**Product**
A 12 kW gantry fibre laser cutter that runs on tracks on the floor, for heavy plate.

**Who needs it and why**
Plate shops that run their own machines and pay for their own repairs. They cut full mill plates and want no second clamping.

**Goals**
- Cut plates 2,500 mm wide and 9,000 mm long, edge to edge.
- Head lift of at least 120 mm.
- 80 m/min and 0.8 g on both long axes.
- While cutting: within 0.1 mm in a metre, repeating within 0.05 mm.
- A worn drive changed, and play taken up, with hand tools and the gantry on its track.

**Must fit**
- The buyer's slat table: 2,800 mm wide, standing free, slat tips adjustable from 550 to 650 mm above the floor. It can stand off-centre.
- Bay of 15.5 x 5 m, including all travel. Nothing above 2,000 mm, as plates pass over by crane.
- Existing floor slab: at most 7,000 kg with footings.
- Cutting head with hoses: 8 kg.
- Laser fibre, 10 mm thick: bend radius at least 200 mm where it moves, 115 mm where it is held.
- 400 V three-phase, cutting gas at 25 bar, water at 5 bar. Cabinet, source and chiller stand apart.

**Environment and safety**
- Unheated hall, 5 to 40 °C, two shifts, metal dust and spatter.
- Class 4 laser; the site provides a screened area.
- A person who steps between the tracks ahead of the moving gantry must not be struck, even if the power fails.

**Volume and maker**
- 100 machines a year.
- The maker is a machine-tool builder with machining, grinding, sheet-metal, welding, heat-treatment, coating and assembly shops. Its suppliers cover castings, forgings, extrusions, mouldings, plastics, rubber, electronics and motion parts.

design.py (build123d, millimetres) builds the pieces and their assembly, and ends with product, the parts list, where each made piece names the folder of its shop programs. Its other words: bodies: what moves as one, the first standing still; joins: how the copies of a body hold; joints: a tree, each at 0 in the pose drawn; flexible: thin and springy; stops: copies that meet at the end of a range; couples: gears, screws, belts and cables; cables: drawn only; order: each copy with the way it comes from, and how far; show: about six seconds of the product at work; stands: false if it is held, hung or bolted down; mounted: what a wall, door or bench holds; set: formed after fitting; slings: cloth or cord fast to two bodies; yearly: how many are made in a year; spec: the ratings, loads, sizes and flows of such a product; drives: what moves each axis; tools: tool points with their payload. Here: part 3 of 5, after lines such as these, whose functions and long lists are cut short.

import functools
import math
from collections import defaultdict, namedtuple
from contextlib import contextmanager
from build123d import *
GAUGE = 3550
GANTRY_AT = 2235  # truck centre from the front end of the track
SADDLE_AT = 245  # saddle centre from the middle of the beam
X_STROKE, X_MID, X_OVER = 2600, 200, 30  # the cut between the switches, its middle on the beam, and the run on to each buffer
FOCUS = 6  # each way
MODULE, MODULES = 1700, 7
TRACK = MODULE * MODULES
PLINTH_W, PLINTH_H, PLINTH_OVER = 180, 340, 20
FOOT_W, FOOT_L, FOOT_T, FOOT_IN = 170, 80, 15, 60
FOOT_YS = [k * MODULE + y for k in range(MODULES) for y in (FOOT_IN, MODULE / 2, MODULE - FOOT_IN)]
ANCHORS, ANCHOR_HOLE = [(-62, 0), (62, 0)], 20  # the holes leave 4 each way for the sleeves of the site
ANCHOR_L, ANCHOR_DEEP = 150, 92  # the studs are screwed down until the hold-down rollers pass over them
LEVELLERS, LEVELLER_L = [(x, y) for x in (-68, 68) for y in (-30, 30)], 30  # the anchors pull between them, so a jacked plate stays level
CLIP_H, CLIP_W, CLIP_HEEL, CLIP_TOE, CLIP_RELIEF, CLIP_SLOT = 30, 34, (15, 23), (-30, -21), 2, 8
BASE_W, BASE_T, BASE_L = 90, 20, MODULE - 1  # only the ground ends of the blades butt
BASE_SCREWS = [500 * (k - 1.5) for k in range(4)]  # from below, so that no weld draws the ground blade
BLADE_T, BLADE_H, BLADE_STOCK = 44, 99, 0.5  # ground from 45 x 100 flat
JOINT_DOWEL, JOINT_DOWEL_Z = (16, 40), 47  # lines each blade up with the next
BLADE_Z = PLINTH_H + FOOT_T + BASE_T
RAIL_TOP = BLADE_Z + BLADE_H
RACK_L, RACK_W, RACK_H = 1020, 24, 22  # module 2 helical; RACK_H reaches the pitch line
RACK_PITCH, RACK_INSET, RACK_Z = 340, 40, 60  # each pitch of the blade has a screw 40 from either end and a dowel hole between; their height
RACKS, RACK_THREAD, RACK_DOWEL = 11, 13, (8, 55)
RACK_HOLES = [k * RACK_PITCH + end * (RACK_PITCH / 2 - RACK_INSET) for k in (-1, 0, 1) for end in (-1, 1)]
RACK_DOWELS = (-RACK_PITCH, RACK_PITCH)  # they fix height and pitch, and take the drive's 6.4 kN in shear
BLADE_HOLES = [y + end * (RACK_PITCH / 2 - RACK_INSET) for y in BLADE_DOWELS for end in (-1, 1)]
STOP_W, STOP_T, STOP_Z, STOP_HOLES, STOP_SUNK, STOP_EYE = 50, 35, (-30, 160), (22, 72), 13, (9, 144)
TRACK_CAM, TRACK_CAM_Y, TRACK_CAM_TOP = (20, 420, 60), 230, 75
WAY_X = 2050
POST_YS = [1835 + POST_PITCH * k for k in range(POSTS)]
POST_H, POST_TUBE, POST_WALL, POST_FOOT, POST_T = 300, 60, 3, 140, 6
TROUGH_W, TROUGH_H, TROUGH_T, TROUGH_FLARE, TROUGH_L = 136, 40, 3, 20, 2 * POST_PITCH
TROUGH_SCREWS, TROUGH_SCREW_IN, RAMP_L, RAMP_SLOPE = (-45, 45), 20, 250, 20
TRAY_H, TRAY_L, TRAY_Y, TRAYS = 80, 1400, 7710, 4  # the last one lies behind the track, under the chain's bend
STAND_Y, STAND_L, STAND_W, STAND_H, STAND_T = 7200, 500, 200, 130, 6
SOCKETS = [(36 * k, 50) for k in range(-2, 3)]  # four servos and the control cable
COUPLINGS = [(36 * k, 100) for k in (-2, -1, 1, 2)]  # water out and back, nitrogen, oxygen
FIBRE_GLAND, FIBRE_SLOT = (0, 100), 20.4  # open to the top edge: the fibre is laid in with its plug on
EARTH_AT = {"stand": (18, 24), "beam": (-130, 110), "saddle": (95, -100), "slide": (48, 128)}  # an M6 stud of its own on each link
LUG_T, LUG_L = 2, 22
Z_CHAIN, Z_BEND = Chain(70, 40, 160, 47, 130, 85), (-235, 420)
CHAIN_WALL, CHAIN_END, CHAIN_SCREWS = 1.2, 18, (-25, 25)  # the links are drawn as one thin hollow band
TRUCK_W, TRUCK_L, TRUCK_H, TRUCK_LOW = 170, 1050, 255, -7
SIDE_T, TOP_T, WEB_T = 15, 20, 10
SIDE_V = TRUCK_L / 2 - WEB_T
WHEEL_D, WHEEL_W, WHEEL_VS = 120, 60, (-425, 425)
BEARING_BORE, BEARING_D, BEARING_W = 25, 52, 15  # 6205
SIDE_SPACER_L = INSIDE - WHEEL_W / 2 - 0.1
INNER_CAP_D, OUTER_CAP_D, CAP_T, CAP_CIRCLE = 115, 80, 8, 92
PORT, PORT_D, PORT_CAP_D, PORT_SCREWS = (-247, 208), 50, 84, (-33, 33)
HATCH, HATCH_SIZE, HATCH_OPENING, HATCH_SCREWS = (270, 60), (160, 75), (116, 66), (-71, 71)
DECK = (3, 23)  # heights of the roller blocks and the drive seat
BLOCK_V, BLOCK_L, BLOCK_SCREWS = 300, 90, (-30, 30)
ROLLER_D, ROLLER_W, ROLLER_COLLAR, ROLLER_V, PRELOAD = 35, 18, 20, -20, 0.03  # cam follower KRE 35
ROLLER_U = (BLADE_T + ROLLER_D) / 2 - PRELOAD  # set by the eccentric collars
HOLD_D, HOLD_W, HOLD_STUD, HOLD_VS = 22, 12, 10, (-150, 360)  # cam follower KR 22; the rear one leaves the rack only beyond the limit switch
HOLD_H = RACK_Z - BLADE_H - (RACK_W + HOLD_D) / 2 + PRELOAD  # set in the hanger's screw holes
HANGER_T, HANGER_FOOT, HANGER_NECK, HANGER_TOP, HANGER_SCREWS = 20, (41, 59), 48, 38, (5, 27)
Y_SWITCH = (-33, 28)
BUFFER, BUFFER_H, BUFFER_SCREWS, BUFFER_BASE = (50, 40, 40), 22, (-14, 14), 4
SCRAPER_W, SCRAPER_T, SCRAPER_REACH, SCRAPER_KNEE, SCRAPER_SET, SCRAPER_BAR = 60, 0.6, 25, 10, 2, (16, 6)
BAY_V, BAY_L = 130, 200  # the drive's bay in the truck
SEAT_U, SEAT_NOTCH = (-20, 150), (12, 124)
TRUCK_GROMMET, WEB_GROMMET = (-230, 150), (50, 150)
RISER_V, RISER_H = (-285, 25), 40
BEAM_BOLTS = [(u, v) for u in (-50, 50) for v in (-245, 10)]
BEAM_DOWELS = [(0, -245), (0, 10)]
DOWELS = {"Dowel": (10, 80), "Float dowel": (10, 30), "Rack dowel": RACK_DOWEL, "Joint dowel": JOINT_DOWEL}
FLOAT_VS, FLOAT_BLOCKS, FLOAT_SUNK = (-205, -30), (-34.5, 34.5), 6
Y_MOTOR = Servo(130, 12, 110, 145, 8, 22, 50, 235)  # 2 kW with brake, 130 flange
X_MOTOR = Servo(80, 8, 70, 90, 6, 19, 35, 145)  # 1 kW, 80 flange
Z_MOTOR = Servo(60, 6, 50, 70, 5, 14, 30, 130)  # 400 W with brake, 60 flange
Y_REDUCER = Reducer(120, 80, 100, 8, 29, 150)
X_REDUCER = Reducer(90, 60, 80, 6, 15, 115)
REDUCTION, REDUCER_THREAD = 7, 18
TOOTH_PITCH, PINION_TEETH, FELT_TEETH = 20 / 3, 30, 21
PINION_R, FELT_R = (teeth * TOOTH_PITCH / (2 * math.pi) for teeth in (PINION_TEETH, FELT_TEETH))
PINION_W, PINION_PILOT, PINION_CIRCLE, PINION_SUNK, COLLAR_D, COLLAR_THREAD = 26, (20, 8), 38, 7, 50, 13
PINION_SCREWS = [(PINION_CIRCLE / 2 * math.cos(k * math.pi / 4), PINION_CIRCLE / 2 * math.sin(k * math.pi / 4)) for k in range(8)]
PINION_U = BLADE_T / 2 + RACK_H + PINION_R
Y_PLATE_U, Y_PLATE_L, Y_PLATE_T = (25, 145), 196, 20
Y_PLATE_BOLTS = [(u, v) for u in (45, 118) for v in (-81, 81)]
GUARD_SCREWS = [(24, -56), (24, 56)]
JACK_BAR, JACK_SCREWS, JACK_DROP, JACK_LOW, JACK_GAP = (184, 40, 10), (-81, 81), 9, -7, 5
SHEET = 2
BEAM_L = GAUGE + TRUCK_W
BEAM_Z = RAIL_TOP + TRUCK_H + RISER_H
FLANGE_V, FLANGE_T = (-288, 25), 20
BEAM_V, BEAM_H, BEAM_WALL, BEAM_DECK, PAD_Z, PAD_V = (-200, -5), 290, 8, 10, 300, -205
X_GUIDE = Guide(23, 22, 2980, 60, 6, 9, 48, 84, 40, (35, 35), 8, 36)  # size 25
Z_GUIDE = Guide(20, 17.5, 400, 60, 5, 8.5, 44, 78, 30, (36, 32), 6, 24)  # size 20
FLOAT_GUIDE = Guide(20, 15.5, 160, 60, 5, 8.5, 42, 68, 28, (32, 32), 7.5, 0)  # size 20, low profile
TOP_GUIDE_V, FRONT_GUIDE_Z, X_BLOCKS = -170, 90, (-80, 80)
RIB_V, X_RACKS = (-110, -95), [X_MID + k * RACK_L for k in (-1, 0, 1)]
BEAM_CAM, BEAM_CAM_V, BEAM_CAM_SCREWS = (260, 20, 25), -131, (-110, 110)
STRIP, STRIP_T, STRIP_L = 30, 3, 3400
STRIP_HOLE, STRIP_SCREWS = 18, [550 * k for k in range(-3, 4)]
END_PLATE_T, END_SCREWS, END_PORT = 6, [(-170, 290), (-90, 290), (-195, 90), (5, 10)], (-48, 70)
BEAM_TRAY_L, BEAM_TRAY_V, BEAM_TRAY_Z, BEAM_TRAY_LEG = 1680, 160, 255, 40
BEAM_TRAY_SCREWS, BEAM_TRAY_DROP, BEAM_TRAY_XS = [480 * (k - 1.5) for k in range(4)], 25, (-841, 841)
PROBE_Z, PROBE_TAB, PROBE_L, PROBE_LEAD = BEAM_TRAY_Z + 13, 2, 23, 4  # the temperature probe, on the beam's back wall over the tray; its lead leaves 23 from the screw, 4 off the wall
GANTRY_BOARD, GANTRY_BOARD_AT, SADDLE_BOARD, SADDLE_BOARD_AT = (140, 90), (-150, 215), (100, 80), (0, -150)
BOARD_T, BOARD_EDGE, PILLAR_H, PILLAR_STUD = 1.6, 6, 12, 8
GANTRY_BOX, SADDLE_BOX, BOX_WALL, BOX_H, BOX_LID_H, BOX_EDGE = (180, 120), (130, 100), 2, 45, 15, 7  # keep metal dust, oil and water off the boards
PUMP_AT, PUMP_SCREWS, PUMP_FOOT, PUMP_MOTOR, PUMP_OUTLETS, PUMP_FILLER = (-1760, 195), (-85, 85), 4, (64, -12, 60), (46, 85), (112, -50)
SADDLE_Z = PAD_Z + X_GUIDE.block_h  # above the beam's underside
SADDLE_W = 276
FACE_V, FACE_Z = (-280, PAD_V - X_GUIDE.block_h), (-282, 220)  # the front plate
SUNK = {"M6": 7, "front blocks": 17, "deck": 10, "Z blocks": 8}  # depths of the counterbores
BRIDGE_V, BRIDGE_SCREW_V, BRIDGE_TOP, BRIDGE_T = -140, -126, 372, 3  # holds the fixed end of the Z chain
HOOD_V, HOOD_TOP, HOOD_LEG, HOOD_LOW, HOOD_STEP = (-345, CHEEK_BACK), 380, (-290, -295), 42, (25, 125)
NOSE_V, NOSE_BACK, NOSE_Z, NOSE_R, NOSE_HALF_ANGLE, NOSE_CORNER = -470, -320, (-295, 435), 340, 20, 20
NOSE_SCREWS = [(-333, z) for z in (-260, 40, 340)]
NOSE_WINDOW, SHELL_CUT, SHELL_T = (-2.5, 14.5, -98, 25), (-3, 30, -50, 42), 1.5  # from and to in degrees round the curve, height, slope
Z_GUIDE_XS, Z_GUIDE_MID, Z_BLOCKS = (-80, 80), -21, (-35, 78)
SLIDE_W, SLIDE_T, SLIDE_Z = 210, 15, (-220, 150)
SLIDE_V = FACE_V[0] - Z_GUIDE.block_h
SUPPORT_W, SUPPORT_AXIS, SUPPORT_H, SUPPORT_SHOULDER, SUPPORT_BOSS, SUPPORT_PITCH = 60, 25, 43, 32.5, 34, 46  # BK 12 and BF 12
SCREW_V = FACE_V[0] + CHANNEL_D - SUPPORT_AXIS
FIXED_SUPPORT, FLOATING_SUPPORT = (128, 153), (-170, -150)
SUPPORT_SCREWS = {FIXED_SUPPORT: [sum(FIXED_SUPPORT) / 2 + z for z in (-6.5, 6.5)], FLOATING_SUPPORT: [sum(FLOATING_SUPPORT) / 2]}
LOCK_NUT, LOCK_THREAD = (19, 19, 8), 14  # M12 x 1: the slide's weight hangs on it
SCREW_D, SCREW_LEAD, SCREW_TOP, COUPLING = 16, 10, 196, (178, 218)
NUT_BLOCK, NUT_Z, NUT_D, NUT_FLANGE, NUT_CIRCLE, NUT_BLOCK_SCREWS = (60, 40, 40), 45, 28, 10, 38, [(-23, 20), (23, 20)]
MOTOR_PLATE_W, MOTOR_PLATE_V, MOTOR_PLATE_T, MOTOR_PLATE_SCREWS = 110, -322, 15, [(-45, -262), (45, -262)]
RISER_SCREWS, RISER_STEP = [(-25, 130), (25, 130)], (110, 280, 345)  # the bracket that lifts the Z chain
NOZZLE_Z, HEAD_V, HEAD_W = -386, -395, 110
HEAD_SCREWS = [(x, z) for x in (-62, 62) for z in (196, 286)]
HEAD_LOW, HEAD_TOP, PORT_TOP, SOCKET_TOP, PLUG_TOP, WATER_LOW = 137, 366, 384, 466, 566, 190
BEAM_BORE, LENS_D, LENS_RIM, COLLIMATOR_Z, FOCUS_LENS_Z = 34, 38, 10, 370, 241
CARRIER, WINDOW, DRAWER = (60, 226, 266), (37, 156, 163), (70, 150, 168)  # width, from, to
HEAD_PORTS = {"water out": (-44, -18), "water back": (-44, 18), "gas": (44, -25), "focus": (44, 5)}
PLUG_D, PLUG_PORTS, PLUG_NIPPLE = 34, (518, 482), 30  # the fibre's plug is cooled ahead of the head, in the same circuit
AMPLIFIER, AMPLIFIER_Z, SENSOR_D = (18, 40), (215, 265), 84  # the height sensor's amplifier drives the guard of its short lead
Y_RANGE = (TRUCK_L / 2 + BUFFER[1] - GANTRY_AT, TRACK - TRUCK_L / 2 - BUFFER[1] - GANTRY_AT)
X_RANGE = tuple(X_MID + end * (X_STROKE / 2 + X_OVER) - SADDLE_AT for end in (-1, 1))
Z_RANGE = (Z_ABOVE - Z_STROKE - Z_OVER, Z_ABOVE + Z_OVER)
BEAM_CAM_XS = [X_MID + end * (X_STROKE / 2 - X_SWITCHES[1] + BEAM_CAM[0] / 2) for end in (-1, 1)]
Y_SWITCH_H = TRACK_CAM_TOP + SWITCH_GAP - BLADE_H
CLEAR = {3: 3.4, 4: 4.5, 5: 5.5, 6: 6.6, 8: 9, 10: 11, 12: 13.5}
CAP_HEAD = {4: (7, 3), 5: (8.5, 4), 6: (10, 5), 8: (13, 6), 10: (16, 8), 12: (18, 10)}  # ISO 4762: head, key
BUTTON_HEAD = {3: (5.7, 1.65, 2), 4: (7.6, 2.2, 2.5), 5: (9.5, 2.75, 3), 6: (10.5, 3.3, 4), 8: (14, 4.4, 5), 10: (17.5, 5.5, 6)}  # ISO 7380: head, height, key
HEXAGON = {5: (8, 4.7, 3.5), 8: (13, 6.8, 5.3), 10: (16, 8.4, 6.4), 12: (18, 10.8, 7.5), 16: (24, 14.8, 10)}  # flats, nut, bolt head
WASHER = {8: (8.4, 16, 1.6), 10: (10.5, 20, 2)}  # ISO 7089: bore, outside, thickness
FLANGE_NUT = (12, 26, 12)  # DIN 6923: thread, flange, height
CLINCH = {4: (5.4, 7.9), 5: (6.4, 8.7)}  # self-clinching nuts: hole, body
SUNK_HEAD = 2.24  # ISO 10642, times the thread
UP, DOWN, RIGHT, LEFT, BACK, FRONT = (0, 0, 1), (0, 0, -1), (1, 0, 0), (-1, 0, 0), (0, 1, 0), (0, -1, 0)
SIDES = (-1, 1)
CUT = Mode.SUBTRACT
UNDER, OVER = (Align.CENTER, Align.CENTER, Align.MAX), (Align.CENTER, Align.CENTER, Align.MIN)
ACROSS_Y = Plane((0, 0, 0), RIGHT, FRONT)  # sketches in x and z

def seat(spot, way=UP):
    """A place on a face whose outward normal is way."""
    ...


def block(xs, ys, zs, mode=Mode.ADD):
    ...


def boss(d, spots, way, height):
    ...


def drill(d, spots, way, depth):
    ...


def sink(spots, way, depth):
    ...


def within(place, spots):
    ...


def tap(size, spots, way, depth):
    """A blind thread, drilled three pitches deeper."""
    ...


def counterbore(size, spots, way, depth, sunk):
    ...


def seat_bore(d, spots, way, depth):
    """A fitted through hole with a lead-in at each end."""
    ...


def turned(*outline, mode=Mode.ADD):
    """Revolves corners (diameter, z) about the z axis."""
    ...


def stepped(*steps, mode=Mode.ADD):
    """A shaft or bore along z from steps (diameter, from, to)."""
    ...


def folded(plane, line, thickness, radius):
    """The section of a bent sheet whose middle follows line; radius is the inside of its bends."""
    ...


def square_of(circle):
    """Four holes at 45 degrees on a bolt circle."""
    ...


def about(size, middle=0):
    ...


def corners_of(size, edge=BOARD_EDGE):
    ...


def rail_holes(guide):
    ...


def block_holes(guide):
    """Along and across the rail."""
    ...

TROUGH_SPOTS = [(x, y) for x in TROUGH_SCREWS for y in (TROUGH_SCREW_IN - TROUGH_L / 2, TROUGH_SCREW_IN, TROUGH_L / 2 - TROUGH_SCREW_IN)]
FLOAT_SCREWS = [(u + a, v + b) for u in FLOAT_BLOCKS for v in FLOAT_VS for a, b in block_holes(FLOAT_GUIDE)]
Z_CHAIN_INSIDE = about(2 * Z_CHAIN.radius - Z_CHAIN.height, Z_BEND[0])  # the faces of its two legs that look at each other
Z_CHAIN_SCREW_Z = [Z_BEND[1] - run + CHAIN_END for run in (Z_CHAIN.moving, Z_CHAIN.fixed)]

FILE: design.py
def nose_face(out, back, whole):
    """One face of the curved cover, out from its outside, from the left side round the front; the curve's centre is the origin."""
    turn = math.radians(NOSE_HALF_ANGLE)
    normal, along = Vector(math.sin(turn), -math.cos(turn)), Vector(math.cos(turn), math.sin(turn))
    flat = (SADDLE_W / 2 - NOSE_CORNER - (NOSE_R - NOSE_CORNER) * normal.X) / along.X
    corner = normal * (NOSE_R - NOSE_CORNER) + along * flat
    right = [normal * (NOSE_R + out), corner + normal * (NOSE_CORNER + out), corner + (normal + Vector(1, 0)).normalized() * (NOSE_CORNER + out), corner + Vector(NOSE_CORNER + out, 0)]
    right.append(Vector(right[-1].X, back - NOSE_V - NOSE_R))
    left = [Vector(-point.X, point.Y) for point in right]
    ThreePointArc(left[0], (0, -NOSE_R - out), right[0])
    for points in (left, right) if whole else (left,):
        Line(*points[:2])
        ThreePointArc(*points[1:4])
        Line(*points[3:])
    if not whole:
        Line(*right[:2])
    return left[-1], right[-1 if whole else 1]


def nose_sheet(inner, outer, back, whole, opening):
    """A rolled sheet between two such faces, less an opening with a slanted top."""
    start, end, height, slope = opening
    with BuildPart(mode=Mode.PRIVATE) as cutter:
        with BuildSketch(Plane.XY.offset(NOSE_Z[0])):
            Polygon((0, 0), *[(2 * NOSE_R * math.sin(math.radians(a)), -2 * NOSE_R * math.cos(math.radians(a))) for a in (start, end)], align=None)
        extrude(amount=NOSE_Z[1] - NOSE_Z[0], dir=UP)
        split(bisect_by=Plane(Pos(0, 0, height) * Rot(0, 0, (start + min(end, NOSE_HALF_ANGLE)) / 2) * Rot(0, -slope, 0)), keep=Keep.BOTTOM)
    with BuildPart(mode=Mode.PRIVATE) as sheet:
        with BuildSketch(Plane.XY.offset(NOSE_Z[0])):
            with BuildLine():
                for ends in zip(nose_face(inner, back, whole), nose_face(outer, back, whole)):
                    Line(*ends)
            make_face()
        extrude(amount=NOSE_Z[1] - NOSE_Z[0], dir=UP)
        add(cutter.part, mode=CUT)
    return sheet.part


def make_nose_cover():
    with BuildPart() as cover:
        add(nose_sheet(-SHEET, 0, NOSE_BACK, True, NOSE_WINDOW))
        for side in SIDES:
            drill(CLINCH[4][0], [(side * SADDLE_W / 2, v - NOSE_V - NOSE_R, z) for v, z in NOSE_SCREWS], (side, 0, 0), SHEET)
    return cover.part


def make_nose_shell():
    return nose_sheet(0, SHELL_T, HOOD_V[0] - 0.5, False, SHELL_CUT)


# ================================================================ head slide
def make_z_motor_plate():
    with BuildPart() as plate:
        with BuildSketch():
            with Locations((0, (MOTOR_PLATE_V + FACE_V[1]) / 2 - SCREW_V)):
                RectangleRounded(MOTOR_PLATE_W, FACE_V[1] - MOTOR_PLATE_V, 4)
        extrude(amount=MOTOR_PLATE_T)
        seat_bore(Z_MOTOR.pilot, [(0, 0, MOTOR_PLATE_T)], UP, MOTOR_PLATE_T)
        drill(Z_MOTOR.screw, [(x, y, MOTOR_PLATE_T) for x, y in square_of(Z_MOTOR.circle)], UP, MOTOR_PLATE_T)
        drill(CLEAR[6], [(x, v - SCREW_V, MOTOR_PLATE_T) for x, v in MOTOR_PLATE_SCREWS], UP, MOTOR_PLATE_T)
    return plate.part


def screw_support(ends, bore):
    with BuildPart(mode=Mode.PRIVATE) as support:
        block(about(SUPPORT_W), (SUPPORT_AXIS - SUPPORT_SHOULDER, SUPPORT_AXIS), ends)
        block(about(SUPPORT_BOSS), (SUPPORT_AXIS - SUPPORT_H, SUPPORT_AXIS), ends)
        drill(bore + 0.04, [(0, 0, ends[1])], UP, ends[1] - ends[0])  # its bearings are not drawn
        drill(CLEAR[6], [(x, SUPPORT_AXIS, z) for x in about(SUPPORT_PITCH) for z in SUPPORT_SCREWS[ends]], BACK, SUPPORT_SHOULDER)
    return support.part


def make_fixed_support():
    return screw_support(FIXED_SUPPORT, 12)


def make_floating_support():
    return screw_support(FLOATING_SUPPORT, 10)


def make_ball_screw():
    low, high = FLOATING_SUPPORT[1] + 2, FIXED_SUPPORT[0] - 0.05
    with BuildPart() as screw:
        stepped((10, FLOATING_SUPPORT[0], low), (SCREW_D, low, high), (12, high, FIXED_SUPPORT[1] + LOCK_THREAD), (10, FIXED_SUPPORT[1] + LOCK_THREAD, SCREW_TOP))
    return screw.part


def make_lock_nut():
    with BuildPart() as nut:
        Box(*LOCK_NUT, align=OVER)
        Hole(6)
    return nut.part


def make_ball_nut():
    with BuildPart() as nut:
        stepped((NUT_D - 0.04, -57, 0), (48, 0, NUT_FLANGE))  # with its oil reservoir
        Box(100, NUT_BLOCK[1] - 1, 100, mode=Mode.INTERSECT)  # flats
        Hole(SCREW_D / 2 + 0.05)
        drill(CLEAR[5], [(x, y, NUT_FLANGE) for x, y in (*square_of(NUT_CIRCLE), *[(x, 0) for x in about(NUT_CIRCLE)])], UP, NUT_FLANGE)  # DIN 69051
    return nut.part


def make_coupling():
    length = COUPLING[1] - COUPLING[0]
    with BuildPart() as coupling:
        stepped((34, 0, 15), (30, 15, length - 15), (34, length - 15, length))
        drill(10, [(0, 0, 0)], DOWN, SCREW_TOP - COUPLING[0] + 1)
        drill(Z_MOTOR.shaft, [(0, 0, length)], UP, 15)
    return coupling.part


def make_nut_block():
    with BuildPart() as holder:
        with BuildSketch():
            RectangleRounded(*NUT_BLOCK[:2], 2)
        extrude(amount=-NUT_BLOCK[2])
        seat_bore(NUT_D, [(0, 0, 0)], UP, NUT_BLOCK[2])
        tap(5, [(x, y, 0) for x, y in square_of(NUT_CIRCLE)], UP, 12)
        tap(6, [(x, -NUT_BLOCK[1] / 2, z - NUT_Z) for x, z in NUT_BLOCK_SCREWS], FRONT, 15)
    return holder.part


def make_slide_plate():
    with BuildPart() as plate:
        with BuildSketch(ACROSS_Y):
            with Locations((0, sum(SLIDE_Z) / 2)):
                RectangleRounded(SLIDE_W, SLIDE_Z[1] - SLIDE_Z[0], 5)
        extrude(amount=SLIDE_T)
        counterbore(5, [(x + b, -SLIDE_T, z + a) for x in Z_GUIDE_XS for z in Z_BLOCKS for a, b in block_holes(Z_GUIDE)], FRONT, SLIDE_T, SUNK["Z blocks"])
        counterbore(6, [(x, -SLIDE_T, z) for x, z in NUT_BLOCK_SCREWS], FRONT, SLIDE_T, SUNK["M6"])
        drill(6, [(x, -SLIDE_T, NOZZLE_Z + z) for x, z in HEAD_SCREWS], FRONT, SLIDE_T)
        drill(5, [(x, -SLIDE_T, z) for x, z in RISER_SCREWS], FRONT, SLIDE_T)
        drill(6, [(x, -SLIDE_T, z) for x, z in [EARTH_AT["slide"]]], FRONT, SLIDE_T)
    return plate.part


def make_chain_lifter():
    (low, step, top), half = RISER_STEP, BRIDGE_T / 2
    tip = Z_CHAIN_INSIDE[0] - SLIDE_V + SLIDE_T
    with BuildPart() as lifter:
        extrude(folded(Plane.YZ, [(-half, low), (-half, step), (tip + half, step), (tip + half, top)], BRIDGE_T, BRIDGE_T), Z_CHAIN.width / 2, both=True)
        drill(CLEAR[5], [(x, 0, z) for x, z in RISER_SCREWS], BACK, BRIDGE_T)
        drill(CLINCH[5][0], [(x, tip, Z_CHAIN_SCREW_Z[0]) for x in CHAIN_SCREWS], FRONT, BRIDGE_T)
    return lifter.part


# The cutting head stands on the tip of its nozzle; the laser beam runs down its bore.
HEAD_BACK, DRAWER_BACK, GAS_Z = SLIDE_V - SLIDE_T - HEAD_V, 28, (HEAD_LOW + DRAWER[1]) / 2


def make_cutting_head():
    room, gas = (CARRIER[1] - FOCUS, CARRIER[2] + FOCUS), Vector(HEAD_PORTS["gas"])
    water = [Vector(*HEAD_PORTS[name], WATER_LOW) for name in ("water out", "water back")]
    with BuildPart() as head:
        with BuildSketch(Plane.XY.offset(HEAD_LOW)) as outline:
            Rectangle(HEAD_W, HEAD_W)
            chamfer(outline.vertices(), 4)
        extrude(amount=HEAD_TOP - HEAD_LOW)
        block(about(144), (HEAD_W / 2, HEAD_BACK), (166, 306))
        turned((0, 26), (40, 26), (54, 38), (54, 96), (SENSOR_D, 125), (SENSOR_D, HEAD_LOW), (0, HEAD_LOW))  # height sensor
        stepped((70, HEAD_TOP, SOCKET_TOP - 50), (42, SOCKET_TOP - 50, SOCKET_TOP))  # collimator, QBH socket
        boss(13, [(x, y, HEAD_TOP) for x, y in HEAD_PORTS.values()], UP, PORT_TOP - HEAD_TOP)
        turned((0, 26), (12, 26), (BEAM_BORE, HEAD_LOW), (BEAM_BORE, COLLIMATOR_Z + LENS_RIM), (20, SOCKET_TOP - 36), (20, SOCKET_TOP), (0, SOCKET_TOP), mode=CUT)
        stepped((LENS_D, COLLIMATOR_Z, COLLIMATOR_Z + LENS_RIM), mode=CUT)
        stepped((CARRIER[0] + 0.06, *room), mode=CUT)
        block((0, CARRIER[0] / 2 + 12), about(12.1), room, CUT)  # the focus motor's slider runs here
        block(about(DRAWER[0]), (-HEAD_W / 2, DRAWER_BACK), DRAWER[1:], CUT)
        drill(6, [(gas.X, gas.Y, PORT_TOP)], UP, PORT_TOP - GAS_Z + 4)  # cutting gas, into the room under the window
        drill(5, [(gas.X, gas.Y, GAS_Z)], gas, gas.length)
        drill(6, [(spot.X, spot.Y, PORT_TOP) for spot in water], UP, PORT_TOP - WATER_LOW + 4)  # cooling water
        drill(5, water[:1], FRONT, (water[1] - water[0]).length)
        drill(CLEAR[6], [(x, HEAD_W / 2, z) for x, z in HEAD_SCREWS], FRONT, HEAD_BACK)
    return head.part


def make_lens_carrier():
    with BuildPart() as carrier:
        stepped(CARRIER)
        block((0, CARRIER[0] / 2 + 11), about(12), CARRIER[1:])
        stepped((BEAM_BORE, *CARRIER[1:]), mode=CUT)
        stepped((LENS_D, FOCUS_LENS_Z, FOCUS_LENS_Z + LENS_RIM), mode=CUT)
    return carrier.part


def make_lens():
    with BuildPart() as lens:
        with BuildSketch(ACROSS_Y):
            with BuildLine():
                Polyline((0, LENS_RIM + 2), (0, 0), (LENS_D / 2, 0), (LENS_D / 2, LENS_RIM), (BEAM_BORE / 2, LENS_RIM))
                TangentArc((0, LENS_RIM + 2), (BEAM_BORE / 2, LENS_RIM), tangent=(1, 0))
            make_face()
        revolve(axis=Axis.Z)
    return lens.part


def make_window_drawer():
    with BuildPart() as drawer:
        block(about(DRAWER[0]), (-HEAD_W / 2 - 3, DRAWER_BACK), DRAWER[1:])
        stepped((BEAM_BORE, DRAWER[1], WINDOW[1]), WINDOW, (BEAM_BORE, WINDOW[2], DRAWER[2]), mode=CUT)
    return drawer.part


def make_protective_window():
    with BuildPart() as window:
        stepped(WINDOW)
    return window.part


def make_ceramic_ring():
    with BuildPart() as ring:
        turned((11, 15), (30, 15), (30, 26), (11, 26))
    return ring.part


def make_lock_ring():
    with BuildPart() as ring:
        turned((30, 18), (38, 18), (42, 21), (42, 26), (30, 26))
    return ring.part


def make_nozzle():
    with BuildPart() as nozzle:
        turned((2, 0), (5, 0), (26, 10), (26, 15), (11, 15), (11, 20), (8, 20), (2, 3))
    return nozzle.part


def make_fibre_plug():
    nipples, jacket = [(-PLUG_NIPPLE, 0, z) for z in PLUG_PORTS], 5 - PLUG_D / 2
    with BuildPart() as plug:
        stepped((19.9, SOCKET_TOP - 34, SOCKET_TOP), (PLUG_D, SOCKET_TOP, PLUG_TOP - 36), (22, PLUG_TOP - 36, PLUG_TOP))  # QBH
        boss(11, nipples, RIGHT, PLUG_NIPPLE)
        drill(5, nipples, LEFT, PLUG_NIPPLE + jacket + 1)
        drill(5.5, [(jacket, 0, PLUG_PORTS[0] + 4)], UP, PLUG_PORTS[0] - PLUG_PORTS[1] + 8)  # its water jacket
    return plug.part


def make_sensor_amplifier():
    with BuildPart() as amplifier:
        block((HEAD_W / 2, HEAD_W / 2 + AMPLIFIER[0]), about(AMPLIFIER[1]), AMPLIFIER_Z)
        fillet(amplifier.edges().filter_by(Axis.X), 3)
    return amplifier.part


# ================================================================ standard parts
def socket(flats, top, depth):
    with BuildSketch(Plane.XY.offset(top), mode=Mode.PRIVATE) as hexagon:
        RegularPolygon(flats / 2, 6, major_radius=False)
    extrude(hexagon.sketch, -depth, mode=CUT)


def shank(size, length):
    return (0, -length), (size - 1, -length), (size, 0.5 - length)


def cap_screw(size, length):
    head, key = CAP_HEAD[size]
    with BuildPart() as screw:
        turned(*shank(size, length), (size, 0), (head, 0), (head, 0.9 * size), (head - 0.2 * size, size), (0, size))
        socket(key, size, 0.55 * size)
    return screw.part


def button_screw(size, length):
    head, height, key = BUTTON_HEAD[size]
    with BuildPart() as screw:
        turned(*shank(size, length), (size, 0), (head, 0), (head, 0.15 * height), (0.8 * head, 0.65 * height), (0.45 * head, height), (0, height))
        socket(key, height, 0.6 * height)
    return screw.part


def sunk_screw(size, length):
    with BuildPart() as screw:
        turned(*shank(size, length), (size, (1 - SUNK_HEAD) * size / 2), (SUNK_HEAD * size, 0), (0, 0))
        socket(BUTTON_HEAD[size][2], 0, 0.4 * size)
    return screw.part


def hex_bolt(size, length):
    with BuildPart() as bolt:
        with BuildSketch():
            RegularPolygon(HEXAGON[size][0] / 2, 6, major_radius=False)
        extrude(amount=HEXAGON[size][2])
        turned(*shank(size, length), (size, 0), (0, 0))
    return bolt.part


def hex_nut(size, thin=False):
    with BuildPart() as nut:
        with BuildSketch():
            RegularPolygon(HEXAGON[size][0] / 2, 6, major_radius=False)
            Circle(size / 2, mode=CUT)
        extrude(amount=size / 2 if thin else HEXAGON[size][1])
    return nut.part


def make_flange_nut():
    size, flange, height = FLANGE_NUT
    with BuildPart() as nut:
        with BuildSketch():
            RegularPolygon(HEXAGON[size][0] / 2, 6, major_radius=False)
        extrude(amount=height)
        turned((0, 0), (flange, 0), (flange, 1.8), (HEXAGON[size][0] - 1, 3.5), (0, 3.5))
        Hole(size / 2)
    return nut.part


def clinch_nut(size):
    hole, body = CLINCH[size]
    with BuildPart() as nut:
        stepped((hole, -0.9, 0), (body, 0, 2))
        Hole(size / 2)
    return nut.part


def washer(bore, outside, thick):
    with BuildPart() as ring:
        turned((bore, 0), (outside, 0), (outside, thick), (bore, thick))
    return ring.part


def make_anchor_stud():
    with BuildPart() as stud:
        turned(*shank(12, ANCHOR_L), (12, 0), (0, 0))
    return stud.part


def dowel(d, length):
    with BuildPart() as pin:
        turned((0, 0), (d - 2, 0), (d, 1), (d, length - 1), (d - 2, length), (0, length))
    return pin.part


# ================================================================ assembly plan: where each copy stands, what it moves with, and how it goes in
# Every screw and nut on the gantry is set with medium thread locker; the foot plates are grouted once they are level.
PLACES, BODIES, JOINS, STEPS = defaultdict(list), defaultdict(list), [], [[]]
JOINTS, COUPLES, STOPS = [], [], []
HAND, END = {-1: "Left", 1: "Right"}, {-1: "front", 1: "rear"}
HALF_TURN = {-1: Rot(0, 0, 180), 1: Rot(0, 0, 0)}
ROLLED_OVER = {-1: Rot(0, 180, 0), 1: Rot(0, 0, 0)}


def numbers(vector):
    return [round(value, 3) for value in Vector(vector)]

def on_truck(side, u=0, v=0, h=0):
    return Vector(side * (GAUGE / 2 + u), GANTRY_AT + v, RAIL_TOP + h)


def on_beam(x=0, v=0, z=0):
    return Vector(x, GANTRY_AT + v, BEAM_Z + z)


def on_saddle(x=0, v=0, z=0):
    return on_beam(SADDLE_AT + x, v, SADDLE_Z + z)


def facing(spot, along, way):
    return Plane(origin=spot, x_dir=along, z_dir=way).location


def copy_of(kind, place, body):
    PLACES[kind].append(place)
    BODIES[body].append(f"{kind}-{len(PLACES[kind])}")
    return BODIES[body][-1]


def put(names, way=UP, travel=300, slide=None):
    """slide is where they are set down, if they are then pushed to their place."""
    STEPS[-1].append({"put": names, **({"path": [numbers(slide), numbers(Vector(way) * travel)]} if slide else {"from": numbers(way), "travel": travel})})


def fit(kind, places, body, way=UP, travel=300):
    """Several copies that go in at one step."""
    names = [copy_of(kind, place, body) for place in places]
    put(names, way, travel)
    return names


def fit_one(kind, place, body, way=UP, travel=300):
    return fit(kind, [place], body, way, travel)[0]


def fit_unit(parts, place, way=UP, travel=300):
    """The parts (kind, body) of one bought unit."""
    names = [copy_of(kind, place, body) for kind, body in parts]
    put(names, way, travel)
    return names


def fasten(kind, spots, way, body, clear=20):
    """Screws, nuts or washers that bear on these spots."""
    length = kind.rpartition("x")[2]
    return fit(kind, [seat(spot, way) for spot in spots], body, way, clear + (int(length) if length.isdigit() else 10))


def join(how, first, *others):
    JOINS.extend([first, other, how] for other in others)


@contextmanager
def aside(name, way=UP, travel=300, slide=None):
    """What is fitted inside is built on the bench and goes in as one."""
    STEPS.append([])
    yield
    steps = STEPS.pop()
    STEPS[-1].append({"group": name, "steps": steps})
    put([f"@{name}"], way, travel, slide)


def turns(name, on, at, axis, **couple):
    """A body that spins on another and follows a joint."""
    JOINTS.append({"name": name, "type": "hinge", "on": on, "moves": name, "at": numbers(at), "axis": list(axis)})
    COUPLES.append({"follows": name, **couple})


def nth(kind, side, index, count):
    """The copy with this index among the count that each track has."""
    return f"{kind}-{(side > 0) * count + index + 1}"


def bush(kind, spot, way, wall):
    join("press", wall, fit_one(kind, seat(spot, way), "gantry", way, 30))


def clinch(size, spots, way, sheet, body):
    join("press", sheet, *fit(f"Clinch nut M{size}", [seat(spot, way) for spot in spots], body, way, 10))


def earth(spot, along, way, body):
    """A lug under a screw that holds nothing else; its barrel points along."""
    fit_one("Earth lug", facing(spot, along, way), body, way, 20)
    fasten("Button screw M6x8", sink([spot], way, -LUG_T), way, body)


def plan_track(side):
    line = lambda u, y, z: Vector(side * (GAUGE / 2 + u), y, z)
    anchors = [(u, foot + y) for foot in FOOT_YS for u, y in ANCHORS]
    fit_one("Plinth", Pos(line(0, 0, 0)), "frame")
    fit("Anchor stud", [Pos(line(u, y, PLINTH_H - ANCHOR_DEEP + ANCHOR_L)) for u, y in anchors], "frame")
    fit("Foot plate", [Pos(line(0, foot, PLINTH_H)) for foot in FOOT_YS], "frame")
    fasten("Hexagon bolt M10x30", [line(u, foot + y, PLINTH_H + LEVELLER_L) for foot in FOOT_YS for u, y in LEVELLERS], UP, "frame")
    for k in range(MODULES):
        with aside(f"{HAND[side]} rail {k + 1}", slide=(0, JOINT_DOWEL[1], 0) if k else None):
            fit_one("Rail base", Pos(line(0, (k + 0.5) * MODULE, BLADE_Z - BASE_T)), "frame")
            blade = fit_one("Rail blade", Pos(line(0, (k + 0.5) * MODULE, BLADE_Z)), "frame")
            fasten("Countersunk screw M10x35", [line(0, (k + 0.5) * MODULE + y, BLADE_Z - BASE_T) for y in BASE_SCREWS], DOWN, "frame")
            if k < MODULES - 1:
                join("press", blade, fit_one("Joint dowel", seat(line(0, (k + 1) * MODULE - JOINT_DOWEL[1] / 2, BLADE_Z + JOINT_DOWEL_Z), BACK), "frame", BACK, 40))
    fit("Rail clip", [Pos(line(u, y, PLINTH_H + FOOT_T)) * HALF_TURN[side if u > 0 else -side] for u, y in anchors], "frame")
    fasten("Flange nut", [line(u, y, PLINTH_H + FOOT_T + CLIP_H) for u, y in anchors], UP, "frame")
    for k in range(RACKS):
        middle = RACK_PITCH + (k + 0.5) * RACK_L
        fit_one("Rack", Pos(line(BLADE_T / 2, middle, BLADE_Z + RACK_Z)) * HALF_TURN[side], "frame", (side, 0, 0), 100)
        for y in RACK_DOWELS:
            pin = fit_one("Rack dowel", seat(line(-BLADE_T / 2, middle + y, BLADE_Z + RACK_Z), (side, 0, 0)), "frame", (-side, 0, 0), 80)
            join("press", nth("Rail blade", side, int((middle + y) // MODULE), MODULES), pin)
        fasten("Button screw M8x55", [line(-BLADE_T / 2, middle + y, BLADE_Z + RACK_Z) for y in RACK_HOLES], (-side, 0, 0), "frame")
    for end, y in zip(SIDES, (0, TRACK)):
        fit_one("End stop", Pos(line(0, y, BLADE_Z)) * HALF_TURN[-end], "frame", (0, end, 0), 100)
        fasten("Cap screw M12x45", [line(0, y + end * (STOP_T - STOP_SUNK), BLADE_Z + z) for z in STOP_HOLES], (0, end, 0), "frame")
    if side > 0:
        cams = [Pos(line(-(BLADE_T + TRACK_CAM[0]) / 2, y, BLADE_Z)) * HALF_TURN[-end] for end, y in zip(SIDES, (TRACK_CAM_Y, TRACK - TRACK_CAM_Y))]
        put([copy_of("Track cam", cam, "frame") for cam in cams], UP, 100, slide=(-6, 0, 0))  # lowered behind the clips' nuts, and pushed over the rack screw's head
        fasten("Cap screw M8x60", [line(BLADE_T / 2, y, BLADE_Z + RACK_Z) for hole in BLADE_HOLES[:2] for y in (hole, TRACK - hole)], RIGHT, "frame")


def plan_cable_ways():
    for k, y in enumerate(POST_YS):
        with aside(f"post {k + 1}", UP, 400):
            foot = fit_one("Post foot", Pos(WAY_X, y, 0), "frame")
            column = fit_one("Post column", Pos(WAY_X, y, POST_T), "frame")
            gussets = fit("Post gusset", [Pos(WAY_X, y, POST_T) * Rot(0, 0, turn) * Pos(POST_TUBE / 2, 0, 0) for turn in range(0, 360, 90)], "frame")
            join("weld", column, foot, *gussets, fit_one("Post head", Pos(WAY_X, y, POST_H - POST_T), "frame"))
            join("weld", foot, *gussets)
    for middle in POST_YS[1::2]:
        fit_one("Trough", Pos(WAY_X, middle, POST_H), "frame")
        fasten("Countersunk screw M4x10", [(WAY_X + x, middle + y, POST_H + TROUGH_T) for x, y in TROUGH_SPOTS], UP, "frame")
    fit_one("Trough ramp", Pos(WAY_X, POST_YS[-1], POST_H), "frame")
    fasten("Countersunk screw M4x10", [(WAY_X + x, POST_YS[-1] + TROUGH_SCREW_IN, POST_H + TROUGH_T) for x in TROUGH_SCREWS], UP, "frame")
    fit("Floor tray", [Pos(WAY_X, TRAY_Y + (k + 0.5) * TRAY_L, 0) for k in range(TRAYS)], "frame")
    fit_one("Connector stand", Pos(WAY_X, STAND_Y, 0), "frame", RIGHT)
    for kind, spots in (("Cable socket", SOCKETS), ("Hose coupling", COUPLINGS), ("Fibre gland", [FIBRE_GLAND])):
        fasten(kind, [(WAY_X + x, STAND_Y, z) for x, z in spots], FRONT, "frame")
    fasten("Gland nut", [(WAY_X + FIBRE_GLAND[0], STAND_Y + STAND_T, FIBRE_GLAND[1])], BACK, "frame")
    earth((WAY_X + EARTH_AT["stand"][0], STAND_Y + STAND_T, EARTH_AT["stand"][1]), RIGHT, BACK, "frame")


def plan_wheel(side, v):
    hub, name = on_truck(side, 0, v, WHEEL_D / 2), f"{HAND[side].lower()} {END[1 if v > 0 else -1]} wheel"
    along = lambda x: seat(hub + Vector(x, 0, 0), RIGHT)
    rings = (("Bearing inner ring", "gantry"), ("Bearing outer ring", name))
    with aside(name, DOWN, 200):
        wheel = fit_one("Wheel", along(0), name)
        join("press", wheel, fit_unit(rings, along(-WHEEL_W / 2), LEFT, 60)[1])
        fit_one("Middle spacer", along(BEARING_W - WHEEL_W / 2), "gantry", RIGHT, 80)
        join("press", wheel, fit_unit(rings, along(WHEEL_W / 2 - BEARING_W), RIGHT, 60)[1])
    fit("Side spacer", [along(-WHEEL_W / 2 - SIDE_SPACER_L), along(WHEEL_W / 2)], "gantry", DOWN, 150)
    fit_one("Axle", along(0), "gantry", (side, 0, 0), 220)
    for kind, way in (("Inner cap", -1), ("Outer cap", 1)):
        out = (side * way, 0, 0)
        cap = facing(on_truck(side, way * TRUCK_W / 2, v, WHEEL_D / 2), BACK, out)
        fit_one(kind, cap, "gantry", out, 60)
        fasten("Countersunk screw M8x20", within(cap, [(0, 0, CAP_T)]), out, "gantry")
        if way < 0:
            fasten("Countersunk screw M6x20", within(cap, [(x, y, CAP_T) for x, y in square_of(CAP_CIRCLE)]), out, "gantry")
    turns(name, "gantry", hub, RIGHT, drive="Y", between=[wheel, nth("Rail blade", side, int(hub.Y // MODULE), MODULES)], friction=True)


def plan_roller_block(side, end):
    at = lambda u, v, h: on_truck(side, u, end * (BLOCK_V + v), h)
    with aside(f"{HAND[side]} {END[end]} roller block", DOWN, 150):
        fit_one("Roller block", Pos(at(0, 0, sum(DECK) / 2)) * Rot(90 - 90 * end, 0, 0), "gantry")
        for way in SIDES:
            name, spot = f"{HAND[side].lower()} {END[end]} {'inner' if way < 0 else 'outer'} roller", at(way * ROLLER_U, ROLLER_V, DECK[0])
            ring = fit_unit((("Roller stud", "gantry"), ("Roller ring", name)), Pos(spot), DOWN, 60)[1]
            turns(name, "gantry", spot, UP, drive="Y", between=[ring, nth("Rail blade", side, int(spot.Y // MODULE), MODULES)], friction=True)
        fasten("Thin nut M16", [at(way * ROLLER_U, ROLLER_V, DECK[1]) for way in SIDES], UP, "gantry")
        if side > 0:  # the master track
            fit_one("Limit switch", Pos(at(*Y_SWITCH, Y_SWITCH_H)), "gantry", UP, 100)
            fasten("Thin nut M12", [at(*Y_SWITCH, DECK[1])], UP, "gantry")
    for way in SIDES:
        fasten("Button screw M8x25", [at(way * TRUCK_W / 2, v, sum(DECK) / 2) for v in BLOCK_SCREWS], (side * way, 0, 0), "gantry")


def rack_at(side, spot):
    return nth("Rack", side, int((spot.Y - RACK_PITCH) // RACK_L), RACKS)


def plan_hold_down(side, end, v):
    name, out, spot = f"{HAND[side].lower()} {END[end]} hold-down", (side, 0, 0), on_truck(side, HANGER_FOOT[0], v, HOLD_H)
    with aside(name, out, 100):
        fit_one("Roller hanger", Pos(on_truck(side, 0, v)) * HALF_TURN[side], "gantry")
        ring = fit_unit((("Hold down stud", "gantry"), ("Hold down ring", name)), seat(spot, out), (-side, 0, 0), 40)[1]
        fasten("Thin nut M10", [on_truck(side, HANGER_FOOT[1], v, HOLD_H)], out, "gantry")
    fasten("Cap screw M8x30", [on_truck(side, TRUCK_W / 2 + HANGER_T, v, h) for h in HANGER_SCREWS], out, "gantry")
    turns(name, "gantry", spot, RIGHT, drive="Y", between=[ring, rack_at(side, spot)], friction=True)


def plan_buffer(side, end):
    """The buffer's two screws also clamp the scraper."""
    out, inward = (0, end, 0), (0, -end, 0)
    fit_one("Scraper", Pos(on_truck(side, 0, end * SIDE_V)) * HALF_TURN[-end], "gantry", inward, 60)
    fit_one("Scraper bar", facing(on_truck(side, 0, end * (SIDE_V - SCRAPER_T), BUFFER_H), RIGHT, inward), "gantry", inward, 60)
    pad = facing(on_truck(side, 0, end * TRUCK_L / 2, BUFFER_H), RIGHT, out)
    buffer = fit_one("Truck buffer", pad, "gantry", out, 60)
    fasten("Cap screw M6x25", within(pad, [(x, 0, BUFFER_BASE) for x in BUFFER_SCREWS]), out, "gantry", clear=BUFFER[1])
    STOPS.append({"joint": "Y", "at": Y_RANGE[end > 0], "between": [buffer, nth("End stop", side, end > 0, 2)]})


def plan_float():
    """The left truck's seat for the beam."""
    for v in FLOAT_VS:
        rail = Pos(on_truck(-1, 0, v, TRUCK_H))
        fit_one("Float rail", rail, "gantry", UP, 60)
        fasten("Cap screw M5x16", within(rail, [(x, 0, FLOAT_GUIDE.height - FLOAT_GUIDE.sunk) for x in rail_holes(FLOAT_GUIDE)]), UP, "gantry")
        fit("Float block", [rail * Pos(x, 0, 0) for x in FLOAT_BLOCKS], "gantry", LEFT, FLOAT_GUIDE.length)
    plate = Pos(on_truck(-1, h=TRUCK_H + RISER_H))
    fit_one("Float plate", plate, "gantry", UP, 60)
    fasten("Cap screw M5x12", within(plate, [(u, v, -FLOAT_SUNK) for u, v in FLOAT_SCREWS]), UP, "gantry")


def plan_truck(side):
    at, plate_u, inward = functools.partial(on_truck, side), (TRUCK_W - SIDE_T) / 2, (-side, 0, 0)
    with aside(f"{HAND[side]} truck", UP, 400):
        top = fit_one("Truck top", Pos(at(h=TRUCK_H - TOP_T / 2)) * ROLLED_OVER[side], "gantry")
        inner = fit_one("Inner plate", Pos(at(-plate_u)), "gantry", inward)
        webs = fit("Bulkhead", [Pos(at(0, BAY_V + end * (BAY_L + WEB_T) / 2)) * HALF_TURN[side] for end in SIDES], "gantry", DOWN)
        outers = [fit_one(kind, Pos(at(plate_u)), "gantry", (side, 0, 0)) for kind in ("Front outer plate", "Rear outer plate")]
        join("weld", top, inner, *outers, *webs)
        join("weld", fit_one("Drive seat", Pos(at(0, BAY_V, sum(DECK) / 2)) * HALF_TURN[side], "gantry", DOWN), *webs)
        for end, web, outer in zip(SIDES, webs, outers):
            join("weld", web, inner, outer)
            join("weld", fit_one("Truck end", Pos(at(0, end * (SIDE_V + WEB_T / 2))) * HALF_TURN[side], "gantry", (0, end, 0)), top, inner, outer)
        bush("Side bush", at(TRUCK_W / 2, *TRUCK_GROMMET), (side, 0, 0), outers[0])
        bush("Bulkhead bush", at(WEB_GROMMET[0], BAY_V + BAY_L / 2, WEB_GROMMET[1]), FRONT, webs[1])
        for end, v in zip(SIDES, WHEEL_VS):
            plan_buffer(side, end)
            plan_roller_block(side, end)
            plan_wheel(side, v)
    # the side rollers are set on the rail, through the hatch and the front window
    for kind, middle, screws in (("Port cap", PORT, PORT_SCREWS), ("Hatch", HATCH, HATCH_SCREWS)):
        lid = facing(at(-TRUCK_W / 2, *middle), BACK, inward)
        fit_one(kind, lid, "gantry", inward, 60)
        fasten("Button screw M5x10", within(lid, [(x, 0, SHEET) for x in screws]), inward, "gantry")
    for end, v in zip(SIDES, HOLD_VS):
        plan_hold_down(side, end, v)
    if side > 0:
        fit_one("Riser", Pos(at(h=TRUCK_H + RISER_H / 2)), "gantry")
    else:
        plan_float()


def plan_rack_drive(name, axis, body, place, thick, rack, sense, plug_turn=0):
    """Plate, reducer, pinion and servo; place lies on the plate's top, on the pinion's axis."""
    gear, motor = (Y_REDUCER, Y_MOTOR) if axis == "Y" else (X_REDUCER, X_MOTOR)
    pinion_body, rotor_body, felt_body = (f"{name} {part}" for part in ("pinion", "rotor", "oiler"))
    lift = lambda z: place * Pos(0, 0, z)
    fit_one(f"{axis} drive plate", place, body)
    _, output, sun = fit_unit(((f"{axis} reducer", body), (f"{axis} reducer output", pinion_body), (f"{axis} reducer input", rotor_body)), place)
    fasten(f"Cap screw M{gear.screw}x{25 if axis == 'Y' else 16}", within(place, [(x, y, gear.screw + 1 - thick) for x, y in square_of(gear.circle)]), DOWN, body)
    pinion = fit_one("Pinion", lift(-gear.collar), pinion_body, DOWN, 60)
    fasten("Cap screw M6x30", within(lift(-gear.collar), [(x, y, PINION_SUNK - PINION_W) for x, y in PINION_SCREWS]), DOWN, pinion_body)
    oiler = lift(-thick) * Pos(PINION_R + FELT_R, 0, 0)
    felt = copy_of("Felt pinion", oiler * Pos(0, 0, thick - gear.collar - 1), felt_body)
    put([copy_of(f"{axis} felt pin", oiler, body), felt], DOWN, 80)
    join("clamp", sun, fit_unit(((f"{axis} motor", body), (f"{axis} rotor", rotor_body)), lift(gear.length) * Rot(0, 0, plug_turn), UP, 100)[1])
    fasten(f"Cap screw M{motor.screw}x{25 if axis == 'Y' else 20}", within(lift(gear.length), [(x, y, motor.plate) for x, y in square_of(motor.circle)]), UP, body)
    turns(pinion_body, body, place.position, UP, drive=axis, ratio=sense * 360 / (PINION_TEETH * TOOTH_PITCH), between=[pinion, rack], unit=True)
    turns(rotor_body, body, place.position, UP, drive=pinion_body, ratio=REDUCTION, between=[sun, output], unit=True)
    turns(felt_body, body, oiler.position, UP, drive=pinion_body, between=[felt, pinion], friction=True)


def plan_jack(place, way, body):
    """The bar and screw that push a drive plate toward its rack."""
    fit_one("Jack bar", place, body, way, 60)
    fasten("Cap screw M8x20", within(place, [(x, JACK_DROP, JACK_BAR[2]) for x in JACK_SCREWS]), way, body)
    with aside(f"jack screw {len(PLACES['Jack bar'])}", way, 60):
        fasten("Hexagon bolt M8x30", within(place, [(0, JACK_LOW, 30 - JACK_GAP)]), way, body)
        fit_one("Nut M8", place * Pos(0, JACK_LOW, JACK_BAR[2]), body, -Vector(way), 40)


def plan_y_drive(side):
    outward, centre = (side, 0, 0), on_truck(side, PINION_U, BAY_V, DECK[0])
    with aside(f"{HAND[side]} Y drive", outward, 300):
        plan_rack_drive(f"{HAND[side].lower()} Y", "Y", "gantry", Pos(centre) * HALF_TURN[side], Y_PLATE_T, rack_at(side, centre), side)
        guard = Pos(centre) * HALF_TURN[side] * Pos(0, 0, -Y_PLATE_T)
        fit_one("Pinion guard", guard, "gantry", DOWN, 60)
        fasten("Button screw M5x10", within(guard, [(x, y, -SHEET) for x, y in GUARD_SCREWS]), DOWN, "gantry")
    bolts = [on_truck(side, u, BAY_V + v, DECK[1]) for u, v in Y_PLATE_BOLTS]
    fasten("Washer M10", bolts, UP, "gantry")
    fasten("Cap screw M10x40", sink(bolts, UP, -WASHER[10][2]), UP, "gantry")
    plan_jack(facing(on_truck(side, SEAT_U[1], BAY_V, DECK[0]), (0, side, 0), outward), outward, "gantry")


def plan_guide(axis, place, way, blocks, body, moving):
    """A rail with its screws, two blocks and a buffer on each end hole."""
    guide, screws = (X_GUIDE, ("Cap screw M6x25", "Cap screw M6x40")) if axis == "X" else (Z_GUIDE, ("Cap screw M5x20", "Cap screw M5x30"))
    first, *inner, last = rail_holes(guide)
    fit_one(f"{axis} rail", place, body, way, 100)
    fasten(screws[0], within(place, [(x, 0, guide.height - guide.sunk) for x in inner]), way, body)
    runners = fit(f"{axis} block", [place * Pos(x, 0, 0) for x in blocks], moving, within(place, [RIGHT])[0] - place.position, guide.length)
    buffers = fit(f"{axis} buffer", [place * Pos(x, 0, 0) for x in (first, last)], body, way, 60)
    fasten(screws[1], within(place, [(x, 0, guide.block_h - 4 - guide.screw) for x in (first, last)]), way, body)
    STOPS.extend({"joint": axis, "at": at, "between": pair} for at, pair in zip(X_RANGE if axis == "X" else Z_RANGE, map(list, zip(runners, buffers))))


def plan_beam():
    with aside("beam", UP, 600):
        fit_one("Beam", Pos(on_beam()), "gantry")
        for x in X_RACKS:
            fit_one("Rack", Pos(on_beam(x, RIB_V[1], PAD_Z + RACK_W / 2)) * Rot(0, 0, 90), "gantry", UP, 100)
            fasten("Cap screw M8x25", [on_beam(x + hole, RIB_V[0], PAD_Z + RACK_W / 2) for hole in RACK_HOLES], FRONT, "gantry")
        for spot, way in ((on_beam(X_MID, TOP_GUIDE_V, PAD_Z), UP), (on_beam(X_MID, PAD_V, FRONT_GUIDE_Z), FRONT)):
            plan_guide("X", facing(spot, RIGHT, way), way, [SADDLE_AT - X_MID + x for x in X_BLOCKS], "gantry", "saddle")
        fit("Beam cam", [Pos(on_beam(x, BEAM_CAM_V, BEAM_H)) for x in BEAM_CAM_XS], "gantry", UP, 100)
        fasten("Countersunk screw M5x35", [on_beam(x + hole, BEAM_CAM_V, BEAM_H + BEAM_CAM[2]) for x in BEAM_CAM_XS for hole in BEAM_CAM_SCREWS], UP, "gantry")
        fit_one("Bellows strip", Pos(on_beam(0, FLANGE_V[0], FLANGE_T)), "gantry", FRONT, 100)
        fasten("Button screw M5x10", [on_beam(x, FLANGE_V[0] + STRIP_HOLE, FLANGE_T + STRIP_T) for x in STRIP_SCREWS], UP, "gantry")
        fit_one("Beam probe", facing(on_beam(X_MID, BEAM_V[1], PROBE_Z), RIGHT, BACK), "gantry", BACK, 60)
        fasten("Button screw M5x10", [on_beam(X_MID, BEAM_V[1] + PROBE_TAB, PROBE_Z)], BACK, "gantry")
        fit("Beam tray", [Pos(on_beam(x, 0, BEAM_TRAY_Z)) for x in BEAM_TRAY_XS], "gantry", BACK, 200)
        fasten("Button screw M6x10", [on_beam(x + hole, BEAM_V[1] + SHEET, BEAM_TRAY_Z - BEAM_TRAY_DROP) for x in BEAM_TRAY_XS for hole in BEAM_TRAY_SCREWS], BACK, "gantry")
    top = TRUCK_H + RISER_H + FLANGE_T
    for side, holder, pin, bolt in ((-1, "Float plate-1", "Float dowel", "Cap screw M12x35"), (1, "Truck top-2", "Dowel", "Cap screw M12x80")):
        join("press", holder, *fit(pin, [Pos(on_truck(side, u, v, top - DOWELS[pin][1])) for u, v in BEAM_DOWELS], "gantry", UP, 400))  # m6 in H7
        fasten(bolt, [on_truck(side, u, v, top) for u, v in BEAM_BOLTS], UP, "gantry")


def plan_board(name, size, box, place, way, body):
    corners, floor = corners_of(size), place * Pos(0, 0, BOX_WALL)
    fit_one(f"{name} box", place, body, way, 60)
    fit("Board pillar", [floor * Pos(x, y, 0) for x, y in corners], body, way, 60)
    fit_one(f"{name} board", floor * Pos(0, 0, PILLAR_H), body, way, 60)
    fasten("Button screw M3x6", within(floor, [(x, y, PILLAR_H + BOARD_T) for x, y in corners]), way, body)
    fit_one(f"{name} box lid", place * Pos(0, 0, BOX_H), body, way, 40)
    fasten("Cap screw M4x25", within(place, [(x, y, BOX_H + BOX_LID_H) for x, y in corners_of(box, BOX_EDGE)]), way, body)


PUMP_PLACE = facing(on_beam(PUMP_AT[0], BEAM_V[1], PUMP_AT[1]), BACK, UP)


def plan_beam_ends():
    face = BEAM_L / 2 + END_PLATE_T
    for side in SIDES:
        plate = fit_one("Beam end plate", Pos(on_beam(side * (face - END_PLATE_T / 2))), "gantry", (side, 0, 0), 100)
        bush("Beam bush", on_beam(side * face, *END_PORT), (side, 0, 0), plate)
        fasten("Cap screw M8x20", [on_beam(side * face, v, z) for v, z in END_SCREWS], (side, 0, 0), "gantry")
    fit_one("Oil pump", PUMP_PLACE, "gantry", BACK, 200)
    fasten("Button screw M6x12", within(PUMP_PLACE, [(PUMP_FOOT, y, 0) for y in PUMP_SCREWS]), BACK, "gantry")
    earth(on_beam(face, *EARTH_AT["beam"]), BACK, RIGHT, "gantry")
    plan_board("Gantry", GANTRY_BOARD, GANTRY_BOX, facing(on_beam(face, *GANTRY_BOARD_AT), BACK, RIGHT), RIGHT, "gantry")
